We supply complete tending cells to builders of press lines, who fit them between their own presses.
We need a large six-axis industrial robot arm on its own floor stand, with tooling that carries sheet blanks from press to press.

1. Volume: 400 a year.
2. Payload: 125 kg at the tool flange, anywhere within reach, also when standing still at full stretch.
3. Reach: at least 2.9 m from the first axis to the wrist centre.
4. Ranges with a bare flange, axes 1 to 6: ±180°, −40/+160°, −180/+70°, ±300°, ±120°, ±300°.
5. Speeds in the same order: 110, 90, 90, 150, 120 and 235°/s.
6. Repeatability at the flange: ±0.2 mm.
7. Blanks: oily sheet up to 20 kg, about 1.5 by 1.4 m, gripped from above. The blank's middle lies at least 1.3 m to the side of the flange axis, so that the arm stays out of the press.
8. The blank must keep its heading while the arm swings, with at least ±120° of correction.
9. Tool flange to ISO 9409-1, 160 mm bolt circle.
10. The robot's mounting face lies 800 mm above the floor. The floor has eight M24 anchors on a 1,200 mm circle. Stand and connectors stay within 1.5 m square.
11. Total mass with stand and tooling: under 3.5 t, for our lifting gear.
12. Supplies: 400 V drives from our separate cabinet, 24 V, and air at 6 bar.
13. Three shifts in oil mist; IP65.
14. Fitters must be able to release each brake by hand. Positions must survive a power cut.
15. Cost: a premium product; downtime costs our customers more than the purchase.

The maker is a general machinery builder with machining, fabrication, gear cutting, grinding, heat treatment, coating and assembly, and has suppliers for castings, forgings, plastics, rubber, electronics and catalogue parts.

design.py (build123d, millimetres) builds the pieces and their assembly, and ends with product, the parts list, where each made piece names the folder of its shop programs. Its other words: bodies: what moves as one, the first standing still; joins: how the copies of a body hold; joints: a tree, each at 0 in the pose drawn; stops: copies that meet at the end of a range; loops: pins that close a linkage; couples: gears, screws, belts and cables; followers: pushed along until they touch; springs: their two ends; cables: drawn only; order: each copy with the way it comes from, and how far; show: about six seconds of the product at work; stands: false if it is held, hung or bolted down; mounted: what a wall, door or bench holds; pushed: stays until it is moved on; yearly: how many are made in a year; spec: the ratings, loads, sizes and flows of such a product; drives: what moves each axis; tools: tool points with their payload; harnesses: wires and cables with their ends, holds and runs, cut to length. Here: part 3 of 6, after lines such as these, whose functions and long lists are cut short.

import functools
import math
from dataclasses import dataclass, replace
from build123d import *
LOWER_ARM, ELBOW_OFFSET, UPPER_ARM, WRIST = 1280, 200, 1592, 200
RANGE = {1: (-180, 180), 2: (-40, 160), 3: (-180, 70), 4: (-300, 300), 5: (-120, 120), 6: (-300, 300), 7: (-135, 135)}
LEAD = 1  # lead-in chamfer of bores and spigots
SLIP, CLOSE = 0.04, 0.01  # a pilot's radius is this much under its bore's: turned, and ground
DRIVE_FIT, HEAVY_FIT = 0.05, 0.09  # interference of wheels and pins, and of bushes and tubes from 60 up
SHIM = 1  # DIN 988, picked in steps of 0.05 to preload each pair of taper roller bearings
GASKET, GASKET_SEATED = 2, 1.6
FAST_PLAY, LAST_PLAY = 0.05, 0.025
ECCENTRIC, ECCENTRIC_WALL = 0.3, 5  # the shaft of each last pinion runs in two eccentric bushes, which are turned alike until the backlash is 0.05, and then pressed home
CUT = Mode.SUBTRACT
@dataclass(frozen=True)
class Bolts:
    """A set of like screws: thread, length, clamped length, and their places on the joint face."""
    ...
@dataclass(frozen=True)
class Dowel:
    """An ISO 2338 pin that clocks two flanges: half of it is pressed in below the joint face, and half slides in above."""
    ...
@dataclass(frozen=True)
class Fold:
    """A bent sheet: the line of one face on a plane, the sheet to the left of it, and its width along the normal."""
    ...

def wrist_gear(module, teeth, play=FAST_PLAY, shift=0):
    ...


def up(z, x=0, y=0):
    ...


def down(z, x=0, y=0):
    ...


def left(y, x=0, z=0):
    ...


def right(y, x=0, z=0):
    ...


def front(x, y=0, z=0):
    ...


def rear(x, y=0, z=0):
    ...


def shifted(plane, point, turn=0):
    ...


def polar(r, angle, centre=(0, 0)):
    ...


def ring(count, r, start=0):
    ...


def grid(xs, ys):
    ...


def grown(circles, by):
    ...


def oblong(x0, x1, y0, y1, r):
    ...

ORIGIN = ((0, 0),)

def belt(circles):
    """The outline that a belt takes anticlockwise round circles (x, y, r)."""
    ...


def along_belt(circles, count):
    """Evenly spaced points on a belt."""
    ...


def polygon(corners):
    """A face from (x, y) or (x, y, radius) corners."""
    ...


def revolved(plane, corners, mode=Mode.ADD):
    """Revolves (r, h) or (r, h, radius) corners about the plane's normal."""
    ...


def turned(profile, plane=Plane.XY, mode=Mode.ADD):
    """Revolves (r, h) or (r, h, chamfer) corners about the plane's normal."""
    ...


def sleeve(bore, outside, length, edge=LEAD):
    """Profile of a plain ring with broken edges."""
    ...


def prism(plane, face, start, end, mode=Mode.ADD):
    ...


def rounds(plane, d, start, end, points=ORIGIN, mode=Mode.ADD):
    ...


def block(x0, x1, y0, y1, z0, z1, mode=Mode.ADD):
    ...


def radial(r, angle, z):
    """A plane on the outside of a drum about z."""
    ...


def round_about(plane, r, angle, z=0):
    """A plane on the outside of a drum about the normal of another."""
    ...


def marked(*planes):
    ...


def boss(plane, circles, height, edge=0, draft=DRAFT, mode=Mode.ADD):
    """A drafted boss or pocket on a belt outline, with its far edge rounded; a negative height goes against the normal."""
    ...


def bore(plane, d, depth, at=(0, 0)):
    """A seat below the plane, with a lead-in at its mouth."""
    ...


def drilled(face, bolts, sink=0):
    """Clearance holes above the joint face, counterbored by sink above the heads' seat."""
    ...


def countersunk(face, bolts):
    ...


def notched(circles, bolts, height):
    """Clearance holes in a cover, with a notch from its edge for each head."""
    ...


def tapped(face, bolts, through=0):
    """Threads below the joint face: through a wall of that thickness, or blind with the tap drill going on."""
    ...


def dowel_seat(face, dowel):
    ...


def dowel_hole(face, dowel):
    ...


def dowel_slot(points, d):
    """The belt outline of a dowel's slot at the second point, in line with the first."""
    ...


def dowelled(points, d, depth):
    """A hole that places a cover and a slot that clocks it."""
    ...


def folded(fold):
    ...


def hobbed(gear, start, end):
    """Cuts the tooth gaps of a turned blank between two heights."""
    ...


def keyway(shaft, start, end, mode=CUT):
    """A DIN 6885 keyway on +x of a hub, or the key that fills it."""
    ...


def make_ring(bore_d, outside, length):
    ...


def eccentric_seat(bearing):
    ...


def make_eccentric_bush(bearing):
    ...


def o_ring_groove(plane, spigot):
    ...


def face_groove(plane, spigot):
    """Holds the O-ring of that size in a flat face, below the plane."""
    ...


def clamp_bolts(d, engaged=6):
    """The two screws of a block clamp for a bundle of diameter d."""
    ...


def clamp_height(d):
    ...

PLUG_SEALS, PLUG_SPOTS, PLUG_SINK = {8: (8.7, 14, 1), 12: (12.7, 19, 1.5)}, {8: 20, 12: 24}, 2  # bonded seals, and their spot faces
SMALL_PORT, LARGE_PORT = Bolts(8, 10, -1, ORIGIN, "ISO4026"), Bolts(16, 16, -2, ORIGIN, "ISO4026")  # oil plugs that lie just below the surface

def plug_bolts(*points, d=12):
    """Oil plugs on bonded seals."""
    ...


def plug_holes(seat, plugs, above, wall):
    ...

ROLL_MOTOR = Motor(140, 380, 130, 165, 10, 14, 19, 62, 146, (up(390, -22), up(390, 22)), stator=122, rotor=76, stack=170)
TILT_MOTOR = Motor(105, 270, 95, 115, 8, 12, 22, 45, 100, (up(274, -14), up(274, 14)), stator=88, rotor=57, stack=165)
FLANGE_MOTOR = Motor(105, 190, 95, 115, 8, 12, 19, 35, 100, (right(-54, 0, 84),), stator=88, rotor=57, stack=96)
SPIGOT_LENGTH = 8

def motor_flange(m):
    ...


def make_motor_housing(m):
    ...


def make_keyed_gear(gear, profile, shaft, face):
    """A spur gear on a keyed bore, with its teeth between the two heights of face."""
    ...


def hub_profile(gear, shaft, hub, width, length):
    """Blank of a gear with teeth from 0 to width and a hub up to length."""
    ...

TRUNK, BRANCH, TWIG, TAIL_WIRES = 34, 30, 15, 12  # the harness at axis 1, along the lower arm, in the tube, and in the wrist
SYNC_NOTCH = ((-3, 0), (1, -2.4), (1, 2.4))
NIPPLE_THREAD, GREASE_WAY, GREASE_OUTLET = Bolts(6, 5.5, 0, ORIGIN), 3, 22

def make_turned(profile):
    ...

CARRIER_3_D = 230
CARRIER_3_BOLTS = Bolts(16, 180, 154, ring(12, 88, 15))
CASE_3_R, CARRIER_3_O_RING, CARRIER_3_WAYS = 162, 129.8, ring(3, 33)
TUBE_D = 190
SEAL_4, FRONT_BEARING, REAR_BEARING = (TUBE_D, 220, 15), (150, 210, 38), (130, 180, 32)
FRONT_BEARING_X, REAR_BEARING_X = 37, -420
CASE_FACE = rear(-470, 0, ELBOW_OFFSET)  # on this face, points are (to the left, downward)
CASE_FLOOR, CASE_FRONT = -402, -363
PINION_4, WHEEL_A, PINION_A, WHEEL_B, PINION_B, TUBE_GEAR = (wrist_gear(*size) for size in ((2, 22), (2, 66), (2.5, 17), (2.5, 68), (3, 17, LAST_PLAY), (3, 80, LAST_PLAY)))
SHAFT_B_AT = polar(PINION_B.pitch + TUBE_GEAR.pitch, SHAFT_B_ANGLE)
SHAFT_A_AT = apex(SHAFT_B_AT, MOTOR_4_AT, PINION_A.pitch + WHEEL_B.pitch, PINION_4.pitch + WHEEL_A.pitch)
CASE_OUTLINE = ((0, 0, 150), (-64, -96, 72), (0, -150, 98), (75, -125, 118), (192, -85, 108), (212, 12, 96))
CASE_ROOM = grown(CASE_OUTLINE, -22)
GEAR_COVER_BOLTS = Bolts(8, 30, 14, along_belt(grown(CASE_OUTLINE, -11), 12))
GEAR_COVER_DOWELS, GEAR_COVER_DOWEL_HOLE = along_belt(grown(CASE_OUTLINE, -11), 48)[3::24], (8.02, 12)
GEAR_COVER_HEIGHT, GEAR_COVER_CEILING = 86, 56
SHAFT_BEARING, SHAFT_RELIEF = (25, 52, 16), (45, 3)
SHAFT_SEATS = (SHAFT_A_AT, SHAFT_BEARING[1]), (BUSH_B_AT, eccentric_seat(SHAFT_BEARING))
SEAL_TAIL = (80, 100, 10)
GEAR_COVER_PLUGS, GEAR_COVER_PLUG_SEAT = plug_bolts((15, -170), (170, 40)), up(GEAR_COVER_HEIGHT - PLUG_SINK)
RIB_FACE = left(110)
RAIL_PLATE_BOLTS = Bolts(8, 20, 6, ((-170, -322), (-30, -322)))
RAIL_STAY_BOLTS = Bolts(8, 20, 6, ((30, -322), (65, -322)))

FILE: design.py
def make_reducer_3_carrier():
    with BuildPart() as carrier:  # origin on its output face
        turned(((22.1, 0), (CARRIER_3_D / 2 - SLIP, 0, LEAD), (CARRIER_3_D / 2 - SLIP, 172), (0, 172), (0, 100), (22.1, 100)))
        drilled(Plane.XY, CARRIER_3_BOLTS, sink=18)
        face_groove(down(0), CARRIER_3_O_RING)
        rounds(Plane.XY, 12, 0, 100, CARRIER_3_WAYS, CUT)
        rounds(Plane.XY, 78, 84, 100, mode=CUT)
    return carrier.part


# Gear shafts of axis 4: origin on the floor of the gear case, z rearward.
SHAFT_SPAN = CASE_FLOOR - CASE_FACE.origin.X + GEAR_COVER_CEILING
WHEEL_SEAT = 30
JOURNAL = SHAFT_BEARING[0] / 2
WHEEL_A_FACE, PINION_A_FACE, PINION_B_FACE, WHEEL_B_FACE = (6, 28), (89, 121), (41, 85), (91, 119)
SHAFT_A = ((0, -15), (JOURNAL, -15, LEAD), (JOURNAL, 0), (15, 0, 0.5), (15, WHEEL_A_FACE[1]), (17.5, WHEEL_A_FACE[1]), (17.5, PINION_A_FACE[0]), (PINION_A.tip, PINION_A_FACE[0]),
           (PINION_A.tip, PINION_A_FACE[1]), (16, PINION_A_FACE[1]), (16, SHAFT_SPAN - SHIM), (JOURNAL, SHAFT_SPAN - SHIM), (JOURNAL, SHAFT_SPAN + 15, LEAD), (0, SHAFT_SPAN + 15))
SHAFT_B = ((0, -15), (JOURNAL, -15, LEAD), (JOURNAL, 0), (16, 0), (16, PINION_B_FACE[0]), (PINION_B.tip, PINION_B_FACE[0]), (PINION_B.tip, PINION_B_FACE[1]), (19, PINION_B_FACE[1]),
           (19, WHEEL_B_FACE[0]), (15, WHEEL_B_FACE[0]), (15, SHAFT_SPAN - SHIM, 0.5), (JOURNAL, SHAFT_SPAN - SHIM), (JOURNAL, SHAFT_SPAN + 15, LEAD), (0, SHAFT_SPAN + 15))
KEY_LENGTH, KEY_FLOOR, KEYS_AT = 18, WHEEL_SEAT / 2 - 4, (WHEEL_A_FACE[0] + 2, WHEEL_B_FACE[0] + 5)


def wheel_profile(gear, width):
    r = (WHEEL_SEAT - DRIVE_FIT) / 2
    return (r, 0, LEAD), (gear.tip, 0), (gear.tip, width), (r, width, LEAD)


def make_pinion_shaft(profile, gear, face, key_at):
    with BuildPart() as shaft:
        turned(profile)
        hobbed(gear, *face)
        prism(Plane.YZ, belt(((0, key_at + 4, 4), (0, key_at + KEY_LENGTH - 4, 4))), KEY_FLOOR, WHEEL_SEAT, CUT)
    return shaft.part


def make_wheel(gear, face):
    width = face[1] - face[0]
    return make_keyed_gear(gear, wheel_profile(gear, width), WHEEL_SEAT, (0, width))


def make_shaft_a():
    return make_pinion_shaft(SHAFT_A, PINION_A, PINION_A_FACE, KEYS_AT[0])


def make_shaft_b():
    return make_pinion_shaft(SHAFT_B, PINION_B, PINION_B_FACE, KEYS_AT[1])


def make_wheel_a():
    return make_wheel(WHEEL_A, WHEEL_A_FACE)


def make_wheel_b():
    return make_wheel(WHEEL_B, WHEEL_B_FACE)


PINION_4_BLANK = hub_profile(PINION_4, ROLL_MOTOR.shaft, 36, 26, 56)


def make_shaft_bush():
    return make_eccentric_bush(SHAFT_BEARING)


def make_pinion_4():
    return make_keyed_gear(PINION_4, PINION_4_BLANK, ROLL_MOTOR.shaft, (0, 26))


# The tube gear also preloads the two taper roller bearings; origin on the tube's rear end.
TUBE_BORE, TUBE_END = 80, REAR_BEARING_X + 6
TUBE_GEAR_FACE = (31, 71)
TUBE_GEAR_BOLTS = Bolts(10, 80, 61, ring(10, 53))
TUBE_GEAR_DOWEL = Dowel(8, 20, polar(53, 18))
TUBE_GEAR_BLANK = ((TUBE_BORE / 2, 0, LEAD), (REAR_BEARING[0] / 2 - CLOSE, 0, LEAD), (REAR_BEARING[0] / 2 - CLOSE, 6 + SHIM), (72, 6 + SHIM), (72, TUBE_GEAR_FACE[0]), (TUBE_GEAR.tip, TUBE_GEAR_FACE[0]),
                   (TUBE_GEAR.tip, TUBE_GEAR_FACE[1]), (TUBE_BORE / 2, TUBE_GEAR_FACE[1], LEAD))
TAIL_TUBE, TAIL_TUBE_X = sleeve(68, TUBE_BORE + HEAVY_FIT, 112, 1.5), -450
TAIL_SHELF = ELBOW_OFFSET - clamp_height(TWIG)
TAIL_BRACKET = Fold(right(30), ((-652, TAIL_SHELF - 5), (-602, TAIL_SHELF - 5), (-561, 140), (-561, 90)), 5, 60)
TAIL_BRACKET_FACE = CASE_FACE.offset(GEAR_COVER_HEIGHT)
TAIL_BRACKET_BOLTS = Bolts(6, 16, 5, ((-16, 92), (16, 92)))
TAIL_CLAMP = up(TAIL_SHELF, -632)


def make_tube_gear():
    with BuildPart() as gear:
        turned(TUBE_GEAR_BLANK)
        hobbed(TUBE_GEAR, *TUBE_GEAR_FACE)
        drilled(Plane.XY, TUBE_GEAR_BOLTS, sink=10)
        dowel_hole(Plane.XY, TUBE_GEAR_DOWEL)
    return gear.part


def make_tail_tube():
    return make_turned(TAIL_TUBE)


@functools.cache
def gear_cover_body():
    with BuildPart() as body:
        boss(Plane.XY, CASE_OUTLINE, GEAR_COVER_HEIGHT, edge=16)
        boss(Plane.XY, CASE_ROOM, GEAR_COVER_HEIGHT - 20, edge=6, draft=1.5, mode=CUT)
        for at in (SHAFT_A_AT, SHAFT_B_AT):
            boss(up(GEAR_COVER_HEIGHT - 10), ((*at, 39),), GEAR_COVER_CEILING - GEAR_COVER_HEIGHT + 10, draft=4)
    return body.part


def make_gear_cover():
    with BuildPart() as cover:
        add(gear_cover_body())
        for at, d in SHAFT_SEATS:
            bore(down(GEAR_COVER_CEILING, *at), d, SHAFT_BEARING[2])
            rounds(up(GEAR_COVER_CEILING, *at), SHAFT_RELIEF[0], 0, SHAFT_BEARING[2] + SHAFT_RELIEF[1], mode=CUT)
        bore(up(GEAR_COVER_HEIGHT), SEAL_TAIL[1], SEAL_TAIL[2])
        rounds(Plane.XY, TUBE_BORE + 6, 0, GEAR_COVER_HEIGHT, mode=CUT)
        notched(CASE_OUTLINE, GEAR_COVER_BOLTS, GEAR_COVER_HEIGHT)
        dowelled(GEAR_COVER_DOWELS, *GEAR_COVER_DOWEL_HOLE)
        plug_holes(GEAR_COVER_PLUG_SEAT, GEAR_COVER_PLUGS, PLUG_SINK, 18)
        tapped(up(GEAR_COVER_HEIGHT), TAIL_BRACKET_BOLTS)
    return cover.part


def make_tail_bracket():
    with BuildPart() as bracket:
        folded(TAIL_BRACKET)
        drilled(TAIL_BRACKET_FACE, TAIL_BRACKET_BOLTS)
        tapped(TAIL_CLAMP, clamp_bolts(TWIG), TAIL_BRACKET.thickness)
    return bracket.part


# ---------------------------------------------------------------- arm tube and extender; both lie along z
COLLAR_D, TUBE_JOINT, WRIST_JOINT = 244, 530, UPPER_ARM - 500
TUBE_BOLTS = Bolts(10, 60, 40, ring(12, 108, 15))
WRIST_BOLTS = Bolts(10, 100, 78, ring(12, 108, 15))
TUBE_PILOT, WRIST_PILOT, EXTENDER_D = 170, 190, 176
ARM_DOWEL, TUBE_MARK = Dowel(10, 24, (108, 0)), radial(TUBE_D / 2, 0, 115)
FRONT_SHOULDER = FRONT_BEARING_X + FRONT_BEARING[2]
TUBE_OUTSIDE = ((REAR_BEARING[0] / 2, TUBE_END, LEAD), (REAR_BEARING[0] / 2, -380), (71, -370), (71, FRONT_BEARING_X - 10), (FRONT_BEARING[0] / 2, FRONT_BEARING_X - 3), (FRONT_BEARING[0] / 2, FRONT_SHOULDER),
                (86, FRONT_SHOULDER), (86, FRONT_SHOULDER + 3), (TUBE_D / 2, FRONT_SHOULDER + 3, LEAD), (TUBE_D / 2, TUBE_JOINT - TUBE_BOLTS.grip), (COLLAR_D / 2, TUBE_JOINT - TUBE_BOLTS.grip, 4),
                (COLLAR_D / 2, TUBE_JOINT, 2), (TUBE_PILOT / 2 - SLIP, TUBE_JOINT), (TUBE_PILOT / 2 - SLIP, TUBE_JOINT + 5, LEAD))
TUBE_INSIDE = ((68, TUBE_JOINT + 5), (68, TUBE_JOINT - 50), (75, TUBE_JOINT - 80), (75, 140), (52, 70), (52, -350), (TUBE_BORE / 2, -372), (TUBE_BORE / 2, TUBE_END))
EXTENDER_OUTSIDE = ((COLLAR_D / 2, TUBE_JOINT), (COLLAR_D / 2, 586, 10), (EXTENDER_D / 2, 596, 14), (EXTENDER_D / 2, 985, 20), (97, 1000, 6), (97, WRIST_JOINT - WRIST_BOLTS.grip),
                    (COLLAR_D / 2, WRIST_JOINT - WRIST_BOLTS.grip), (COLLAR_D / 2, WRIST_JOINT), (WRIST_PILOT / 2 - SLIP, WRIST_JOINT), (WRIST_PILOT / 2 - SLIP, WRIST_JOINT + 5))
EXTENDER_INSIDE = ((86, WRIST_JOINT + 5), (86, 1015, 20), (74, 985, 20), (74, TUBE_JOINT))
PAD_FACE, PAD_BOLTS = left(146, 0, 625), Bolts(8, 18, 0, ((0, -16), (0, 16)))  # the extender's pad for the user's equipment


def make_arm_tube():
    with BuildPart() as tube:
        turned(TUBE_OUTSIDE + TUBE_INSIDE)
        tapped(down(TUBE_END), TUBE_GEAR_BOLTS)
        dowel_seat(down(TUBE_END), TUBE_GEAR_DOWEL)
        drilled(down(TUBE_JOINT), TUBE_BOLTS)
        dowel_hole(down(TUBE_JOINT), ARM_DOWEL)
        marked(TUBE_MARK)
    return tube.part


@functools.cache
def extender_body():
    with BuildPart() as body:
        revolved(Plane.XY, [(0, TUBE_JOINT), *EXTENDER_OUTSIDE, (0, WRIST_JOINT + 5)])
        prism(Plane.XY, polygon([(-100, -4, 3), (0, -40), (100, -4, 3), (100, 4, 3), (0, 40), (-100, 4, 3)]), 580, 984)  # side ribs
        boss(PAD_FACE.offset(-90), oblong(-34, 34, -42, 42, 16), 90, edge=5, draft=3)
    return body.part


def make_extender():
    with BuildPart() as extender:
        add(extender_body())
        revolved(Plane.XY, [(0, WRIST_JOINT + 5), *EXTENDER_INSIDE, (0, TUBE_JOINT)], CUT)
        chamfer(extender.edges().group_by(Axis.Z)[-1].sort_by(SortBy.RADIUS)[-1], LEAD)
        bore(down(TUBE_JOINT), TUBE_PILOT, 6)
        tapped(down(TUBE_JOINT), TUBE_BOLTS)
        drilled(down(WRIST_JOINT), WRIST_BOLTS)
        dowel_seat(down(TUBE_JOINT), ARM_DOWEL)
        dowel_hole(down(WRIST_JOINT), ARM_DOWEL)
        tapped(PAD_FACE, PAD_BOLTS)
    return extender.part


# ---------------------------------------------------------------- wrist housing; origin at the wrist centre
WRIST_REAR = rear(WRIST_JOINT - UPPER_ARM)
WRIST_LEFT, WRIST_RIGHT = left(145), right(-150)
FORK_GAP, CHEEK, TILT_SIDE = 95, 130, 92
CHEEKS = left(CHEEK), right(-CHEEK)
WRIST_OUTLINE = ((0, 0, 134), (-352, 30, 96), (-352, -30, 96))
LEFT_COVER_OUTLINE = ((6, 0, 116), (-200, 0, 120), (-356, 30, 86), (-356, -30, 86), (-200, 0, 120))
# A hypoid set and two spur stages, 93 : 1
# The last pair is 50 wide and its profiles are shifted: 860 MPa on the flanks under boom and blank at rest, and 1450 at the drive's peak.
PINION_5, IDLER_WHEEL, IDLER_PINION, TILT_GEAR = (wrist_gear(*size) for size in ((2.5, 20), (2.5, 80), (3, 17, LAST_PLAY, 0.4), (3, 66, LAST_PLAY, -0.4)))
HYPOID_RATIO, HYPOID_SHAFT = 6, 24
IDLER_X = -IDLER_PINION.pitch - TILT_GEAR.pitch
HYPOID_X = IDLER_X - PINION_5.pitch - IDLER_WHEEL.pitch
GEAR_POCKET = ((0, 0, 108), (IDLER_X, 0, 108), (HYPOID_X, 0, 84), (IDLER_X, 0, 108))
RIGHT_COVER_OUTLINE = grown(GEAR_POCKET, 18)
WRIST_RECESS = ((-372, -82, 16), (-372, 82, 16), (-410, 44, 16), (-410, -44, 16))
LEFT_COVER_BOLTS = Bolts(6, 25, 12, along_belt(grown(LEFT_COVER_OUTLINE, -9), 8))
RIGHT_COVER_BOLTS = Bolts(6, 45, 32, along_belt(grown(GEAR_POCKET, 9), 12))
RIGHT_COVER_DOWELS, RIGHT_COVER_DOWEL_HOLE = along_belt(grown(GEAR_POCKET, 9), 48)[3::24], (6.02, 10)
LEFT_COVER_HEIGHT, RIGHT_COVER_HEIGHT, RIGHT_COVER_CEILING = 44, 86, 62
RIGHT_COVER_PLUGS, RIGHT_COVER_PLUG_SEAT = plug_bolts((-20, 70), (-225, -52), d=8), up(RIGHT_COVER_HEIGHT - PLUG_SINK)
TILT_BEARING, SEAL_5, IDLER_BEARING = (90, 125, 23), (90, 110, 8), (20, 47, 15)
TILT_RELIEF, IDLER_RELIEF, IDLER_SEAT = (117, 4), (41, 3), (IDLER_X, ECCENTRIC)
LEFT_RIM = 17
# The right bearing runs in the gears' oil. A cap with a second seal shuts the left one into a grease chamber of its own
CAP_D, CAP_SUNK, CAP_HEIGHT, CAP_ROOM, CAP_SEAL = 172, 2, 18, 6, (100, 115, 9)
CAP_SEAT, CAP_BOLTS, CAP_NIPPLE = left(CHEEK - CAP_SUNK), Bolts(5, 16, 8, ring(6, 79, 30)), up(CAP_HEIGHT, 64.5)
BEARING_CAP = ((68, 0), (CAP_D / 2 - SLIP, 0, LEAD / 2), (CAP_D / 2 - SLIP, CAP_BOLTS.grip, LEAD / 2), (72, CAP_BOLTS.grip), (72, CAP_HEIGHT, LEAD), (CAP_SEAL[1] / 2, CAP_HEIGHT, LEAD),
               (CAP_SEAL[1] / 2, CAP_HEIGHT - CAP_SEAL[2]), (53, CAP_HEIGHT - CAP_SEAL[2]), (53, CAP_ROOM), (68, CAP_ROOM))
PINION_SEAT, WIRE_CLAMP, LEAD_CLAMPS = rear(-385), left(CHEEK, -320), (left(CHEEK, -105, 22), left(CHEEK, -105, -22))
WRIST_MARK = front(131.7, 108)
CHEEK_PLUGS = Bolts(8, 12, 0, grid((-80, -150), (-72, 72)), "ISO4026")  # they shut the tooling holes, on which both cheeks are bored

# The tilt housing meets two buffers on the root of the fork, 2 degrees beyond the range
FORK_ROOT, BUFFER_D, BUFFER_HEIGHT, BUFFER_STUD, BUFFER_WALL = (-300, 0, 130), 30, 15, Bolts(8, 12, 0, ORIGIN), 19
TILT_RIM, TILT_RIM_X = 112, 151
BUFFER_SEATS = [Plane(Rot(0, side * (RANGE[5][1] + 2), 0) * face(-side * (TILT_RIM + BUFFER_HEIGHT), TILT_RIM_X).location) for side, face in ((1, up), (-1, down))]
HYPOID_FACE, HYPOID_D = right(-CHEEK, HYPOID_X), 120
# The hypoid pinion runs in a housing of its own, and motor 5 drives it by a key. One shim under that housing and one under the cartridge are picked in steps of 0.025 for contact pattern and backlash
HYPOID_FLANGE, HYPOID_BOLTS = 154, Bolts(6, 20, 8 + SHIM, ring(6, 69, 30))
PINION_STACK, PINION_REACH = 15 + SHIM, 100
MOTOR_5, MOTOR_5_BOLTS = PINION_SEAT.offset(PINION_STACK), replace(TILT_MOTOR.bolts, length=45, grip=TILT_MOTOR.flange + PINION_STACK)
# The wrist's cored room is the sump of axis 5: motor 5 shuts it behind, and the cartridge's windows and oil ways join it to the spur gears' pocket. It is filled from above, two thirds full, and drained below
SUMP_PORTS, SUMP_WALL = (up(127.2, FORK_ROOT[0]), down(-127.2, FORK_ROOT[0])), 27
# The cable carrier on the cap of motor 5 holds the harness on axis 4
CARRIER_FACE = up(TILT_MOTOR.length)
CABLE_CARRIER = Fold(front(-24), ((-44, TILT_MOTOR.length), (-clamp_height(TWIG), TILT_MOTOR.length), (-clamp_height(TWIG), TILT_MOTOR.length + 195)), 4, 48)
CARRIER_BOLTS = Bolts(5, 12, CABLE_CARRIER.thickness, ((-14, -35), (14, -35)))
CARRIER_CLAMP = Plane((0, -clamp_height(TWIG), TILT_MOTOR.length + 177), (0, 0, -1), (0, 1, 0))


@functools.cache
def fork_gap():
    with BuildPart() as gap:
        block(-270, 200, -FORK_GAP, FORK_GAP, -180, 180)
        rounds(right(0, FORK_ROOT[0]), 2 * FORK_ROOT[2], -FORK_GAP, FORK_GAP, mode=CUT)
        for seat in BUFFER_SEATS:
            prism(seat, polygon([(-40, -FORK_GAP), (40, -FORK_GAP), (40, FORK_GAP), (-40, FORK_GAP)]), 0, BUFFER_HEIGHT)
    return gap.part


@functools.cache
def wrist_body():
    with BuildPart() as body:
        boss(right(0), WRIST_OUTLINE, -WRIST_LEFT.origin.Y, edge=3, draft=1.2)
        boss(right(0), WRIST_OUTLINE, -WRIST_RIGHT.origin.Y, edge=3, draft=1.2)
        rounds(WRIST_REAR, COLLAR_D, -24, 0)
        loft([WRIST_REAR.offset(-24) * belt(((0, 0, COLLAR_D / 2),)), WRIST_REAR.offset(-110) * Face(Wire.make_ellipse(140, 116))])
        boss(WRIST_LEFT, grown(LEFT_COVER_OUTLINE, -LEFT_RIM), CHEEK - WRIST_LEFT.origin.Y, edge=3, mode=CUT)
        boss(WRIST_RIGHT, GEAR_POCKET, CHEEK + WRIST_RIGHT.origin.Y, edge=3, mode=CUT)
        boss(WRIST_RIGHT, WRIST_RECESS, -26, edge=6, mode=CUT)
    return body.part


@functools.cache
def wrist_room():
    with BuildPart() as room:
        prism(right(0), belt(((-288, 0, 102), (-345, 80, 20), (-345, -80, 20))), -100, 100)
        block(-400, -365, -120, 120, -120, 120, CUT)
        fillet(room.edges().filter_by(lambda e: abs(abs(e.center().Y) - 100) < 0.01), 10)
        rounds(HYPOID_FACE, HYPOID_D - 8, -40, 1)
        revolved(WRIST_REAR, [(0, 1), (90, 1), (90, -111, 10), (TILT_MOTOR.spigot / 2 - 4, -111), (TILT_MOTOR.spigot / 2 - 4, -140), (0, -140)])
        prism(right(0), belt(oblong(-424, -390, -26, 26, 12)), -CHEEK - 1, -60)
        prism(right(0), belt(((-401, -78, 12), (-401, 78, 12), (-416, 40, 12), (-416, -40, 12))), -108, 104)
    return room.part


def make_wrist_housing():
    with BuildPart() as housing:
        add(wrist_body())
        add([fork_gap(), wrist_room()], mode=CUT)
        rounds(CAP_SEAT, CAP_D, 0, CAP_SUNK, mode=CUT)
        tapped(CAP_SEAT, CAP_BOLTS)
        for cheek, sunk in zip(CHEEKS, (CAP_SUNK, 0)):
            bore(cheek.offset(-sunk), TILT_BEARING[1], TILT_BEARING[2] - sunk)
            rounds(cheek.offset(-TILT_BEARING[2]), TILT_RELIEF[0], -TILT_RELIEF[1], 0, mode=CUT)
            bore(cheek.offset(-TILT_BEARING[2] - TILT_RELIEF[1]), SEAL_5[1], SEAL_5[2])
            tapped(cheek, CHEEK_PLUGS, CHEEK - FORK_GAP)
        bore(CHEEKS[1], eccentric_seat(IDLER_BEARING), IDLER_BEARING[2], IDLER_SEAT)
        rounds(CHEEKS[1], IDLER_RELIEF[0], -IDLER_BEARING[2] - IDLER_RELIEF[1], 0, [IDLER_SEAT], CUT)
        bore(HYPOID_FACE, HYPOID_D, 42)
        tapped(HYPOID_FACE, HYPOID_BOLTS)
        tapped(WRIST_LEFT, LEFT_COVER_BOLTS)
        for face in (WIRE_CLAMP, *LEAD_CLAMPS):
            tapped(face, clamp_bolts(TAIL_WIRES))
        for seat in BUFFER_SEATS:
            tapped(seat, BUFFER_STUD, BUFFER_WALL)
        marked(WRIST_MARK)
        tapped(WRIST_RIGHT, RIGHT_COVER_BOLTS)
        rounds(WRIST_RIGHT, 6, -10, 0, RIGHT_COVER_DOWELS, CUT)
        bore(WRIST_REAR, WRIST_PILOT, 6)
        tapped(WRIST_REAR, WRIST_BOLTS)
        dowel_seat(WRIST_REAR, ARM_DOWEL)
        rounds(PINION_SEAT, 144, 0, 5, mode=CUT)
        bore(PINION_SEAT, TILT_MOTOR.spigot, 21)
        tapped(PINION_SEAT, MOTOR_5_BOLTS, 21)
        for port in SUMP_PORTS:
            tapped(port, LARGE_PORT, SUMP_WALL)
    return housing.part


def make_buffer():
    return make_turned(((0, -BUFFER_STUD.length), (BUFFER_STUD.d / 2, -BUFFER_STUD.length, 0.6), (BUFFER_STUD.d / 2, 0), (BUFFER_D / 2, 0), (BUFFER_D / 2, BUFFER_HEIGHT, 2), (0, BUFFER_HEIGHT)))


@functools.cache
def left_cover_body():
    with BuildPart() as body:
        boss(Plane.XY, LEFT_COVER_OUTLINE, LEFT_COVER_HEIGHT, edge=34, draft=4)
        boss(Plane.XY, grown(LEFT_COVER_OUTLINE, -LEFT_RIM), LEFT_COVER_HEIGHT - 7, edge=22, draft=4, mode=CUT)
    return body.part


def make_left_cover():
    with BuildPart() as cover:
        add(left_cover_body())
        notched(LEFT_COVER_OUTLINE, LEFT_COVER_BOLTS, LEFT_COVER_HEIGHT)
    return cover.part


def make_left_gasket():
    with BuildPart() as gasket:
        prism(Plane.XY, belt(LEFT_COVER_OUTLINE), 0, GASKET)
        prism(Plane.XY, belt(grown(LEFT_COVER_OUTLINE, -LEFT_RIM)), 0, GASKET, CUT)
        drilled(Plane.XY, LEFT_COVER_BOLTS)
    return gasket.part


def make_bearing_cap():
    with BuildPart() as cap:
        turned(BEARING_CAP)
        drilled(Plane.XY, CAP_BOLTS)
        tapped(CAP_NIPPLE, NIPPLE_THREAD, CAP_HEIGHT - CAP_ROOM)
    return cap.part


@functools.cache
def right_cover_body():
    with BuildPart() as body:
        boss(Plane.XY, RIGHT_COVER_OUTLINE, RIGHT_COVER_HEIGHT, edge=26)
        boss(Plane.XY, GEAR_POCKET, RIGHT_COVER_HEIGHT - 14, edge=10, mode=CUT)
        boss(up(RIGHT_COVER_HEIGHT - 8), ((IDLER_X, 0, 39),), RIGHT_COVER_CEILING - RIGHT_COVER_HEIGHT + 8, draft=4)
    return body.part


def make_right_cover():
    with BuildPart() as cover:
        add(right_cover_body())
        bore(down(RIGHT_COVER_CEILING, *IDLER_SEAT), eccentric_seat(IDLER_BEARING), IDLER_BEARING[2])
        rounds(up(RIGHT_COVER_CEILING, *IDLER_SEAT), IDLER_RELIEF[0], 0, IDLER_BEARING[2] + IDLER_RELIEF[1], mode=CUT)
        notched(RIGHT_COVER_OUTLINE, RIGHT_COVER_BOLTS, RIGHT_COVER_HEIGHT)
        dowelled(RIGHT_COVER_DOWELS, *RIGHT_COVER_DOWEL_HOLE)
        plug_holes(RIGHT_COVER_PLUG_SEAT, RIGHT_COVER_PLUGS, PLUG_SINK, 12)
    return cover.part


# Idler shaft and hypoid cartridge: origin on the floor of the gear pocket, z outward.
IDLER_SPAN = RIGHT_COVER_CEILING - WRIST_RIGHT.origin.Y - CHEEK
IDLER_PINION_FACE, IDLER_WHEEL_FACE, PINION_5_FACE = (3, 55), (58, 79), (56, 81)
IDLER_SHAFT = ((0, -14), (10, -14, LEAD), (10, 0), (13, 0), (13, IDLER_PINION_FACE[0]), (IDLER_PINION.tip, IDLER_PINION_FACE[0]), (IDLER_PINION.tip, IDLER_PINION_FACE[1]), (19, IDLER_PINION_FACE[1]),
               (19, IDLER_WHEEL_FACE[0]), (15, IDLER_WHEEL_FACE[0]), (15, IDLER_SPAN - SHIM, 0.5), (10, IDLER_SPAN - SHIM), (10, IDLER_SPAN + 14, LEAD), (0, IDLER_SPAN + 14))
IDLER_KEY = IDLER_WHEEL_FACE[0] + 2
PINION_5_BLANK = hub_profile(PINION_5, HYPOID_SHAFT, 38, 25, 45)


def make_idler_shaft():
    return make_pinion_shaft(IDLER_SHAFT, IDLER_PINION, IDLER_PINION_FACE, IDLER_KEY)


def make_idler_wheel():
    return make_wheel(IDLER_WHEEL, IDLER_WHEEL_FACE)


def make_idler_bush():
    return make_eccentric_bush(IDLER_BEARING)


def make_pinion_5():
    return make_keyed_gear(PINION_5, PINION_5_BLANK, HYPOID_SHAFT, (0, 25))


def make_tilt_motor_housing():
    with BuildPart() as housing:
        add(make_motor_housing(TILT_MOTOR))
        tapped(CARRIER_FACE, CARRIER_BOLTS)
    return housing.part


def make_cable_carrier():
    with BuildPart() as carrier:
        folded(CABLE_CARRIER)
        drilled(CARRIER_FACE, CARRIER_BOLTS)
        tapped(CARRIER_CLAMP, clamp_bolts(TWIG), CABLE_CARRIER.thickness)
    return carrier.part


HYPOID_NOSE = PINION_5_FACE[1] - PINION_5_BLANK[-1][1] - 2


def make_hypoid_housing():
    flange, r = HYPOID_BOLTS.grip, HYPOID_D / 2 - SLIP
    with BuildPart() as housing:
        turned(((15.05, HYPOID_NOSE), (28, HYPOID_NOSE, 2), (28, flange), (HYPOID_FLANGE / 2, flange, LEAD), (HYPOID_FLANGE / 2, SHIM), (r, SHIM), (r, -190, 2), (0, -190), (0, -180), (15.05, -180),
                (15.05, -160), (55, -160), (55, -80), (15.05, -80)))
        rounds(rear(0, 0, -CHEEK), 36, 0, 70, mode=CUT)
        rounds(left(0, 0, -CHEEK), 44, -70, 70, mode=CUT)
        rounds(Plane.XY, 14, -80, flange, ring(4, 44, 45), CUT)
        drilled(Plane.XY, HYPOID_BOLTS)
    return housing.part


def make_cartridge_shim():
    with BuildPart() as shim:
        add(make_ring(HYPOID_D + 1, HYPOID_FLANGE, SHIM))
        drilled(Plane.XY, HYPOID_BOLTS)
    return shim.part


def make_pinion_shim():
    with BuildPart() as shim:
        prism(Plane.XY, motor_flange(TILT_MOTOR), 0, SHIM)
        rounds(Plane.XY, TILT_MOTOR.spigot + 1, 0, SHIM, mode=CUT)
        drilled(Plane.XY, MOTOR_5_BOLTS)
    return shim.part


def make_pinion_housing():
    r, nose = TILT_MOTOR.spigot / 2 - SLIP / 2, -72
    with BuildPart() as housing:  # with the pinion's two preloaded bearings; origin on its seat
        prism(Plane.XY, motor_flange(TILT_MOTOR), SHIM, PINION_STACK)
        turned(((0, nose), (30, nose, 2), (36, -20), (r, -20, LEAD), (r, SHIM), (0, SHIM)))
        o_ring_groove(up(-10), TILT_MOTOR.spigot)
        bore(up(PINION_STACK), TILT_MOTOR.spigot, SPIGOT_LENGTH)
        turned([(0, 0)] + [(r + 0.05, z) for r, z in hypoid_pinion_outside()] + [(0, -PINION_STACK - PINION_REACH)], up(PINION_STACK), CUT)
        drilled(Plane.XY, MOTOR_5_BOLTS)
    return housing.part


def hypoid_pinion_outside():
    return ((17, -SPIGOT_LENGTH), (17, -24), (22, -24), (22, -50), (10, -50), (10, -PINION_STACK - PINION_REACH))


def make_hypoid_pinion():
    r, end = TILT_MOTOR.shaft / 2 + CLOSE, -TILT_MOTOR.shaft_length - 2
    with BuildPart() as pinion:
        turned(((0, end), (r, end), (r, -SPIGOT_LENGTH - 1, LEAD), (17, -SPIGOT_LENGTH - 1), *hypoid_pinion_outside()[1:], (0, -PINION_STACK - PINION_REACH)))
        keyway(TILT_MOTOR.shaft, -TILT_MOTOR.shaft_length, -SPIGOT_LENGTH)
    return pinion.part


def make_hypoid_wheel():
    end = PINION_5_FACE[1]
    with BuildPart() as wheel:
        turned(((0, -179), (15, -179), (15, -114), (28, -114), (32, -119.5), (53, -119.5), (53, -96), (22, -96), (22, -80.1), (15, -80.1), (15, HYPOID_NOSE + 2), (12, HYPOID_NOSE + 2), (12, end, LEAD), (0, end)))
        keyway(HYPOID_SHAFT, HYPOID_NOSE + 8, end - 3, Mode.ADD)
    return wheel.part


# ---------------------------------------------------------------- tilt housing, axis 6 and tool flange
TILT_OUTLINE = ((0, 0, 102), (-74, 30, 54), (-74, -30, 54))
TILT_FRONT = front(160)
TILT_FACES = left(TILT_SIDE), right(-TILT_SIDE)
TRUNNION_BOLTS = Bolts(8, 55, 39, ring(8, 35, 22.5))
TILT_GEAR_HOLES, TILT_DOWEL = ring(8, 32, 22.5), (12, 32)
TILT_GEAR_BOLTS, TILT_GEAR_DOWELS = Bolts(10, 80, 61, TILT_GEAR_HOLES[1:4] + TILT_GEAR_HOLES[5:]), TILT_GEAR_HOLES[::4]
TRUNNION_SPAN, TRUNNION_LENGTH = CHEEK - TILT_SIDE, CAP_SEAT.origin.Y + CAP_HEIGHT - TILT_SIDE
TILT_PILOT, CABLE_BORE = 52, 42
HOLLOW_TRUNNION = ((CABLE_BORE / 2, -4, LEAD), (TILT_PILOT / 2 - SLIP, -4, LEAD), (TILT_PILOT / 2 - SLIP, 0), (TILT_BEARING[0] / 2, 0, LEAD), (TILT_BEARING[0] / 2, TRUNNION_SPAN + SHIM),
                   (CAP_SEAL[0] / 2, TRUNNION_SPAN + SHIM), (CAP_SEAL[0] / 2, TRUNNION_LENGTH, LEAD), (CABLE_BORE / 2, TRUNNION_LENGTH, 5))
TILT_GEAR_FACE, TILT_GEAR_PILOT = (42, 92), 40
TILT_GEAR_BLANK = ((0, -4), (TILT_GEAR_PILOT / 2 - CLOSE, -4, LEAD), (TILT_GEAR_PILOT / 2 - CLOSE, 0), (TILT_BEARING[0] / 2, 0, LEAD), (TILT_BEARING[0] / 2, TRUNNION_SPAN), (51, TRUNNION_SPAN), (51, TILT_GEAR_FACE[0]),
                   (TILT_GEAR.tip, TILT_GEAR_FACE[0]), (TILT_GEAR.tip, TILT_GEAR_FACE[1]), (0, TILT_GEAR_FACE[1]))
CASE_6_D = 156
CASE_6_BOLTS = Bolts(8, 20, 8, tuple(polar(97, side * (90 + a)) for side in (1, -1) for a in (-50, -25, 0, 25, 50)))
MOTOR_6 = Plane((84, 0, 0), (0, 0, -1), (-1, 0, 0))
CASE_6_R, CASE_6_WALL = 110, 49
CASE_6_PORTS = [round_about(TILT_FRONT, CASE_6_R, angle, 8) for angle in (77.5, 257.5)]  # new grease goes in at one and pushes the old out at the other
# Tool flange to ISO 9409-1-160-11-M12; origin on its face, z into the wrist.
FLANGE_D, FLANGE_THICKNESS, FLANGE_HUB, FLANGE_RECESS = 200, 21, 32, (100, 7)
FLANGE = ((15, FLANGE_RECESS[1], LEAD), (FLANGE_RECESS[0] / 2, FLANGE_RECESS[1]), (FLANGE_RECESS[0] / 2, 0, LEAD), (FLANGE_D / 2, 0, LEAD), (FLANGE_D / 2, FLANGE_THICKNESS, LEAD), (60, FLANGE_THICKNESS),
          (60, FLANGE_HUB, LEAD), (15, FLANGE_HUB, LEAD))
FLANGE_BOLTS = Bolts(10, 35, 14, ring(8, 36, 22.5))
TOOL_BOLTS = Bolts(12, 55, 38, ring(12, 80)[1:])
FLANGE_PIN = ((80, 0),)
FLANGE_DOWEL, FLANGE_MARK = Dowel(8, 16, (50, 0)), left(FLANGE_D / 2, 0, FLANGE_THICKNESS / 2)
FLANGE_DOWEL_SLOT = dowel_slot((*ORIGIN, FLANGE_DOWEL.point), FLANGE_DOWEL.slip)
# The bright plate on the tilt housing has one notch toward the mark of axis 5 and one toward that of axis 6.
SYNC_PLATE, SYNC_PLATE_FACE, SYNC_FLAT = (20, 40, 2), left(TILT_SIDE - 2, 150), 176
SYNC_PLATE_BOLTS = Bolts(3, 8, SYNC_PLATE[2], ((0, -12), (0, 12)), "ISO10642")


@functools.cache
def tilt_body():
    with BuildPart() as body:
        for side in (1, -1):
            boss(right(0), TILT_OUTLINE, side * 80, edge=24)
            boss(right(0), ((0, 0, 58),), side * TILT_SIDE, edge=2)
        revolved(front(0), [(0, 30), (80, 30), (90, 70, 30), (91, 135, 8), (TILT_RIM, 142, 4), (TILT_RIM, TILT_FRONT.origin.X), (0, TILT_FRONT.origin.X)])
        for face in TILT_FACES:  # flats let the flange swing between the cheeks
            rounds(face, 600, 0, 30, mode=CUT)
        rounds(SYNC_PLATE_FACE, SYNC_FLAT, 0, 30, mode=CUT)
    return body.part


@functools.cache
def tilt_room():
    with BuildPart() as room:
        boss(front(84), oblong(-61, 61, -61, 61, 22), -196, edge=12, draft=0.5)
        revolved(front(0), [(0, 74), (77, 74, 8), (77, 128), (CASE_6_D / 2 - 4, 130), (CASE_6_D / 2 - 4, 161), (0, 161)])
    return room.part


def make_tilt_housing():
    with BuildPart() as housing:
        add(tilt_body())
        add(tilt_room(), mode=CUT)
        bore(TILT_FRONT, CASE_6_D, 34)
        tapped(TILT_FRONT, CASE_6_BOLTS, 26)
        bore(TILT_FACES[0], TILT_PILOT, 5)
        rounds(TILT_FACES[0], CABLE_BORE, -40, 0, mode=CUT)
        tapped(TILT_FACES[0], TRUNNION_BOLTS)
        bore(TILT_FACES[1], TILT_GEAR_PILOT, 5)
        tapped(TILT_FACES[1], TILT_GEAR_BOLTS)
        rounds(TILT_FACES[1], TILT_DOWEL[0], -TILT_DOWEL[1] / 2 - 1, 0, TILT_GEAR_DOWELS, CUT)
        tapped(SYNC_PLATE_FACE, SYNC_PLATE_BOLTS)
    return housing.part


def make_sync_plate():
    length, width, thickness = SYNC_PLATE
    with BuildPart() as plate:
        prism(Plane.XY, belt(oblong(-length / 2, length / 2, -width / 2, width / 2, 2)), 0, thickness)
        for turn in (0, 180):
            prism(shifted(Plane.XY, polar(length / 2, turn), turn), polygon(SYNC_NOTCH), 0, thickness, CUT)
        countersunk(Plane.XY, SYNC_PLATE_BOLTS)
    return plate.part


def make_hollow_trunnion():
    with BuildPart() as trunnion:
        turned(HOLLOW_TRUNNION)
        drilled(Plane.XY, TRUNNION_BOLTS, sink=TRUNNION_LENGTH - TRUNNION_BOLTS.grip)
    return trunnion.part


def make_tilt_gear():
    with BuildPart() as gear:
        turned(TILT_GEAR_BLANK)
        hobbed(TILT_GEAR, *TILT_GEAR_FACE)
        drilled(Plane.XY, TILT_GEAR_BOLTS, sink=TILT_GEAR_FACE[1] - TILT_GEAR_BOLTS.grip)
        rounds(Plane.XY, TILT_DOWEL[0] + 0.02, 0, TILT_DOWEL[1] / 2 + 1, TILT_GEAR_DOWELS, CUT)
    return gear.part


def make_reducer_6_case():
    face, back = TILT_FRONT.origin.X, MOTOR_6.origin.X
    with BuildPart() as case:
        turned(((FLANGE_MOTOR.spigot / 2, back, LEAD), (74, back, 2), (74, 128), (CASE_6_D / 2 - SLIP, 131), (CASE_6_D / 2 - SLIP, face), (CASE_6_R, face), (CASE_6_R, face + 16.5, 2), (62.1, face + 16.5),
                (62.1, back + 20), (FLANGE_MOTOR.spigot / 2, back + 20)), front(0))
        for side in TILT_FACES:
            rounds(side, 600, 0, 30, mode=CUT)
        o_ring_groove(front(face - 8), CASE_6_D)
        drilled(TILT_FRONT, CASE_6_BOLTS, sink=9)
        tapped(MOTOR_6, FLANGE_MOTOR.bolts)
        for port in CASE_6_PORTS:
            tapped(port, SMALL_PORT, CASE_6_WALL)
    return case.part


def make_reducer_6_carrier():
    with BuildPart() as carrier:  # origin on the tool face
        turned(((0, FLANGE_HUB - 6), (15 - CLOSE, FLANGE_HUB - 6, LEAD), (15 - CLOSE, FLANGE_HUB), (62, FLANGE_HUB), (62, 95.9), (19, 95.9), (19, 72), (10.1, 68), (10.1, 45), (0, 45)))
        tapped(down(FLANGE_HUB), FLANGE_BOLTS)
        dowel_seat(down(FLANGE_HUB), FLANGE_DOWEL)
    return carrier.part


def make_tool_flange():
    with BuildPart() as flange:
        turned(FLANGE)
        drilled(down(FLANGE_HUB), FLANGE_BOLTS, sink=11)
        tapped(down(0), TOOL_BOLTS, FLANGE_THICKNESS)
        rounds(Plane.XY, 12, 0, FLANGE_THICKNESS, FLANGE_PIN, CUT)
        prism(down(FLANGE_HUB), belt(FLANGE_DOWEL_SLOT), 0, FLANGE_DOWEL.depth, CUT)
        marked(FLANGE_MARK)
    return flange.part


# ---------------------------------------------------------------- valve rail and hose bar
RAIL_TOP, RAIL_REAR, RAIL_LENGTH = 470, -340, 790
RAIL = Fold(front(RAIL_REAR), ((110, RAIL_TOP - 45), (110, RAIL_TOP), (-60, RAIL_TOP), (-60, RAIL_TOP - 45)), 6, RAIL_LENGTH)
RAIL_BOLTS = Bolts(6, 12, 6, ((-190, -442), (-20, -442)))
RAIL_TIP_BOLTS = Bolts(6, 12, 6, ((215, -442),))
RAIL_PLATE = ((-215, -305, 6), (-215, -462, 6), (5, -462, 6), (5, -305, 6))
RAIL_STAY = ((12, -305, 6), (12, -375, 30), (150, -400, 60), (195, -460, 10), (238, -460, 10), (238, -335, 12), (205, -335, 8), (185, -355, 30), (100, -340, 30), (88, -305, 6))
RAIL_CLAMPS = [shifted(up(RAIL_TOP), (90, -20), 180), shifted(up(RAIL_TOP), (-250, -20), 180)]
VALVE_FACE = up(RAIL_TOP, 300, 66)
VALVE_BOLTS = Bolts(6, 20, 14, grid((-72, 72), (0,)))
VALVE_OUTLETS, VALVE_INLETS = [left(52, x, 38) for x in (-42, -14, 14, 42)], [front(74, y, 42) for y in (-18, 18)]
VALVE_INPUT = front(62, 0, 95)
ELBOW_BRACKET = Fold(front(310), ((-322, 135), (-322, RAIL_TOP), (10, RAIL_TOP)), 8, 85)
ELBOW_BRACKET_BOLTS = Bolts(6, 14, ELBOW_BRACKET.thickness, grid((330, 375), (-30, -5)))
ELBOW_CLAMP = shifted(right(-330), (352, 180), 27)
# The hose bar hangs under the rail on two posts and reaches forward over the tube, which rolls free beneath it.
POST, POST_HEIGHT, BAR_THICKNESS = (60, 30), 24, 20
BAR_REAR, BAR_LENGTH, BAR_WIDTH, HOSE_D = 170, 1030, 80, 48
BAR_FACE = up(RAIL_TOP - RAIL.thickness - POST_HEIGHT, 0, 12)
POST_FACES = [shifted(BAR_FACE, (x, 0)) for x in (200, 420)]
POST_BOLTS = Bolts(8, 50, POST_HEIGHT + RAIL.thickness, ((-16, 0), (16, 0)))
HOSE_CLAMPS = [shifted(BAR_FACE, (x, 0)) for x in (550, 990, 1070, 1170)]
# The dress hose runs between two like junction boxes, one on the hose bar and one on the yoke; each has a plug for motor 7, one for the vacuum switch and a fitting for air.
JUNCTION_BOX, JUNCTION_BOLTS, BAR_JUNCTION = (64, 50, 58), Bolts(4, 55, 49, ((-25, -18), (25, 18))), shifted(BAR_FACE, (487, 0), 180)
JUNCTION_PORTS = {name: (up(JUNCTION_BOX[2] + 6, x, y), d) for name, x, y, d in (("motor", -15, 6, 18), ("switch", 13, 11, 8), ("air", 15, -12, 12))}
JUNCTION_GLAND = rear(-40, 0, 33)


def make_rail():
    with BuildPart() as rail:
        folded(RAIL)
        tapped(RIB_FACE, RAIL_BOLTS, RAIL.thickness)
        tapped(RIB_FACE, RAIL_TIP_BOLTS, RAIL.thickness)
        for face in RAIL_CLAMPS:
            tapped(face, clamp_bolts(TWIG), RAIL.thickness)
        tapped(VALVE_FACE, VALVE_BOLTS, RAIL.thickness)
        tapped(up(RAIL_TOP), ELBOW_BRACKET_BOLTS, RAIL.thickness)
        for face in POST_FACES:
            drilled(face, POST_BOLTS)
    return rail.part


def make_rail_plate():
    with BuildPart() as plate:
        prism(Plane.XY, polygon(RAIL_PLATE), 0, 6)
        drilled(Plane.XY, RAIL_PLATE_BOLTS)
        drilled(Plane.XY, RAIL_BOLTS)
    return plate.part


def make_rail_stay():
    with BuildPart() as stay:
        prism(Plane.XY, polygon(RAIL_STAY), 0, 6)
        drilled(Plane.XY, RAIL_STAY_BOLTS)
        drilled(Plane.XY, RAIL_TIP_BOLTS)
    return stay.part


def make_elbow_bracket():
    with BuildPart() as bracket:
        folded(ELBOW_BRACKET)
        drilled(up(RAIL_TOP), ELBOW_BRACKET_BOLTS)
        tapped(ELBOW_CLAMP, clamp_bolts(BRANCH), ELBOW_BRACKET.thickness)
    return bracket.part


def make_valve_island():
    with BuildPart() as island:
        prism(Plane.XY, belt(oblong(-82, 82, -38, 38, 4)), 0, VALVE_BOLTS.grip)
        block(-60, 60, -38, 38, 14, 60)
        with GridLocations(28, 0, 4, 1):
            Box(24, 64, 125, align=(Align.CENTER, Align.CENTER, Align.MIN))
        for port in VALVE_OUTLETS + VALVE_INLETS:
            rounds(port, 16, -14, 0)
        drilled(Plane.XY, VALVE_BOLTS)
        rounds(VALVE_INPUT, 8, -10, 0)
    return island.part


def make_hose_post():
    with BuildPart() as post:
        Box(*POST, POST_HEIGHT, align=(Align.CENTER, Align.CENTER, Align.MIN))
        drilled(Plane.XY, POST_BOLTS)
    return post.part


def make_hose_bar():
    with BuildPart() as bar:
        prism(BAR_FACE, polygon([(BAR_REAR, -BAR_WIDTH / 2), (BAR_REAR + BAR_LENGTH, -BAR_WIDTH / 2), (BAR_REAR + BAR_LENGTH, BAR_WIDTH / 2), (BAR_REAR, BAR_WIDTH / 2)]), -BAR_THICKNESS, 0)
        for face in POST_FACES:
            tapped(face, POST_BOLTS, BAR_THICKNESS)
        for face in HOSE_CLAMPS:
            tapped(face, clamp_bolts(HOSE_D))
        tapped(BAR_JUNCTION, JUNCTION_BOLTS)
    return bar.part


# ---------------------------------------------------------------- coupling, boom and suction frame; origin on the tool face
ADAPTER_THICKNESS = 12
ADAPTER = ((35, -ADAPTER_THICKNESS, LEAD), (FLANGE_D / 2, -ADAPTER_THICKNESS, LEAD), (FLANGE_D / 2, 0, LEAD), (FLANGE_RECESS[0] / 2 - SLIP, 0), (FLANGE_RECESS[0] / 2 - SLIP, 6, LEAD), (35, 6, LEAD))
BOOM_HALF, BOOM_REAR, BOOM_TIP, BOOM_BOTTOM, BOOM_PLATE, BOOM_BAR = 144, -255, 1450, -342, 4, (15, 70)
BOOM_FLOOR = BOOM_BOTTOM + BOOM_PLATE
BOOM_CEILING = BOOM_FLOOR + BOOM_BAR[1]
BOOM_LID = 6
BOOM_TOP = BOOM_CEILING + BOOM_LID
YOKE_FRONT, YOKE_SHOULDER = 405, 112
YOKE_KNEE, YOKE_PLATE = -192, 6
YOKE_ROOF = Fold(right(BOOM_HALF), ((YOKE_FRONT, BOOM_TOP + 2), (YOKE_FRONT, YOKE_KNEE), (YOKE_SHOULDER, -ADAPTER_THICKNESS), (BOOM_REAR, -ADAPTER_THICKNESS), (BOOM_REAR, BOOM_TOP + 2)), YOKE_PLATE, 2 * BOOM_HALF)
YOKE_SIDE = ((BOOM_REAR, BOOM_BOTTOM), (YOKE_FRONT, BOOM_BOTTOM), (YOKE_FRONT, YOKE_KNEE, 15), (YOKE_SHOULDER, -ADAPTER_THICKNESS, 15), (BOOM_REAR, -ADAPTER_THICKNESS, 15))
DOUBLER, DOUBLER_THICKNESS = oblong(-200, 104, -BOOM_HALF, BOOM_HALF, 6), 12  # carries the boom's moment from the flange screws to the yoke's sides
# The flange screws get 110 Nm, or 60 kN each. Their heads bear on a hard ring, which passes 80 MPa on to the doubler, where that is left bare of paint
CLAMP_RING = (128, 192, 8)
DOUBLER_Z = CLAMP_RING[2] - TOOL_BOLTS.grip
# The flange's dowel goes on through adapter, roof and doubler, and a second one opposite it locates the yoke on the adapter
TOOL_DOWEL, YOKE_DOWEL, YOKE_PIN = (12, 40), (12, 28), ((-60, 0),)
YOKE_PINS, PIN_SLIP = FLANGE_PIN + YOKE_PIN, 12.02
TIE_D, TIE_BOLTS = 25, Bolts(8, 20, YOKE_PLATE, ((-139, -226), (-139, -147), (352, -226)))  # three ties between the yoke's sides
TIE_THREAD = replace(TIE_BOLTS, points=ORIGIN)
JUNCTION_FACE = front(YOKE_FRONT, 110, -228)
GROMMET_FACE, GROMMET_HOLE, CONDUIT = rear(BOOM_REAR, 60, -60), 30, 18
YOKE_BOLTS = Bolts(8, 20, YOKE_PLATE, grid((-210, -15, 180, 362), (-19, 19)))
YOKE_FACES = left(BOOM_HALF, 0, BOOM_FLOOR + 35), right(-BOOM_HALF, 0, BOOM_FLOOR + 35)
BAR_LINE = BOOM_HALF - BOOM_BAR[0] / 2
BOTTOM_BOLTS = Bolts(6, 16, BOOM_PLATE, grid((-170, -60, 60, 260, 480, 760, 1040, 1320), (-BAR_LINE, BAR_LINE)))
TOP_BOLTS = Bolts(6, 16, BOOM_LID, grid((-170, 480, 900, 1200), (-BAR_LINE, BAR_LINE)))
TIP_BOLTS = Bolts(6, 16, BOOM_LID, grid((1320, 1430), (-BAR_LINE, BAR_LINE)), "ISO10642")  # flush, as the chain glides over them
RIB_X, BOOM_RIB = (-200, 110, 320, 1110), (12, 2 * (BOOM_HALF - BOOM_BAR[0]), BOOM_BAR[1])
RIB_BOLTS, RIB_END_BOLT = Bolts(6, 16, BOOM_PLATE, grid((0,), (-72, -24, 24, 72))), Bolts(6, 30, BOOM_BAR[0], ORIGIN)
RIB_ENDS = left(BOOM_RIB[1] / 2, 0, BOOM_RIB[2] / 2), right(-BOOM_RIB[1] / 2, 0, BOOM_RIB[2] / 2)
BOOM_PLUG = Bolts(12, 12, 0, ((1188, 0),), "ISO4026")  # shuts a spare way for a sensor's lead
BOOM_BAR_SIDE = left(BOOM_BAR[0] / 2, 0, BOOM_BAR[1] / 2)
CONDUIT_CLAMP = right(-BOOM_BAR[0] / 2, 540, BOOM_BAR[1] / 2)  # on the right bar; the left one's holes face inward
BOOM_BAR_HOLES = ((down(0, 0, -BAR_LINE), replace(BOTTOM_BOLTS, points=BOTTOM_BOLTS.points[::2]), 0), (up(BOOM_BAR[1], 0, BAR_LINE), replace(TOP_BOLTS, points=TOP_BOLTS.points[::2]), 0),
                  (up(BOOM_BAR[1], 0, BAR_LINE), replace(TIP_BOLTS, points=TIP_BOLTS.points[::2]), 0), (BOOM_BAR_SIDE, YOKE_BOLTS, BOOM_BAR[0]), (BOOM_BAR_SIDE, BOOM_PLUG, BOOM_BAR[0]),
                  (CONDUIT_CLAMP, clamp_bolts(CONDUIT), 0))
# Axis 7 swivels the suction frame, so that the blank keeps its heading while the boom swings. A gearmotor in the yoke drives it through a toothed belt inside the boom, 3 : 1
BELT_PITCH, BELT_LENGTH, BELT_WIDTH, BELT_BACK, BELT_CORD = 8, 2840, 21, 2.4, 0.8  # 8MGT
DRIVE_TEETH, SWIVEL_TEETH, GROOVE_WIDTH, GROOVE_DEPTH = 24, 72, 5, 3.5
DRIVE_R, SWIVEL_R = (teeth * BELT_PITCH / math.tau - BELT_CORD for teeth in (DRIVE_TEETH, SWIVEL_TEETH))
BELT_STRANDS = BELT_LENGTH - BELT_PITCH * (DRIVE_TEETH + SWIVEL_TEETH) / 2
DRIVE_X, BELT_Z = round(BOOM_TIP - (BELT_STRANDS + math.sqrt(BELT_STRANDS ** 2 - 8 * (SWIVEL_R - DRIVE_R) ** 2)) / 4, 1), BOOM_FLOOR + BOOM_BAR[1] / 2
BELT_WAY, RIB_NOTCH, BLOCK_NOTCH = 19, 180, 84  # the ribs and the block are notched down to this height, and this wide
BLOCK, BLOCK_CIRCLE = sleeve(110, 146, BOOM_BAR[1]), 65  # it stiffens the lid under the gearmotor
BLOCK_BOLTS = Bolts(8, 16, BOOM_PLATE, ring(6, BLOCK_CIRCLE, 30))
DRIVE_PLATE, DRIVE_PLATE_THICKNESS, DRIVE_TRAVEL = oblong(-60, 60, -70, 70, 8), 8, 5  # the belt is drawn to 700 N a strand along the plate's slots, and four screws clamp it there
DRIVE_BOLTS = Bolts(8, 30, BOOM_LID + DRIVE_PLATE_THICKNESS, tuple(polar(BLOCK_CIRCLE, angle) for angle in (60, 120, 240, 300)))
GEARMOTOR_BOLTS, GEARMOTOR_SPIGOT, GEARMOTOR_SHAFT = Bolts(6, 20, DRIVE_PLATE_THICKNESS, ring(4, 40, 45)), 68, (22, 60)
GEARMOTOR_AXIS = 83
GEARMOTOR_SOCKET = rear(-221, 0, GEARMOTOR_AXIS)
# The large pulley is the swivel's hollow spindle. It runs in one bearing on the boom's floor and one under its lid, whose housing is screwed tight last, where the spindle sets it.
SWIVEL_BEARING, SWIVEL_HOUSING_HEIGHT, SWIVEL_BORE, PULLEY_HALF = (100, 125, 13), 20, 64, 11.5
SWIVEL_SHOULDER = SWIVEL_HOUSING_HEIGHT - SWIVEL_BEARING[2]
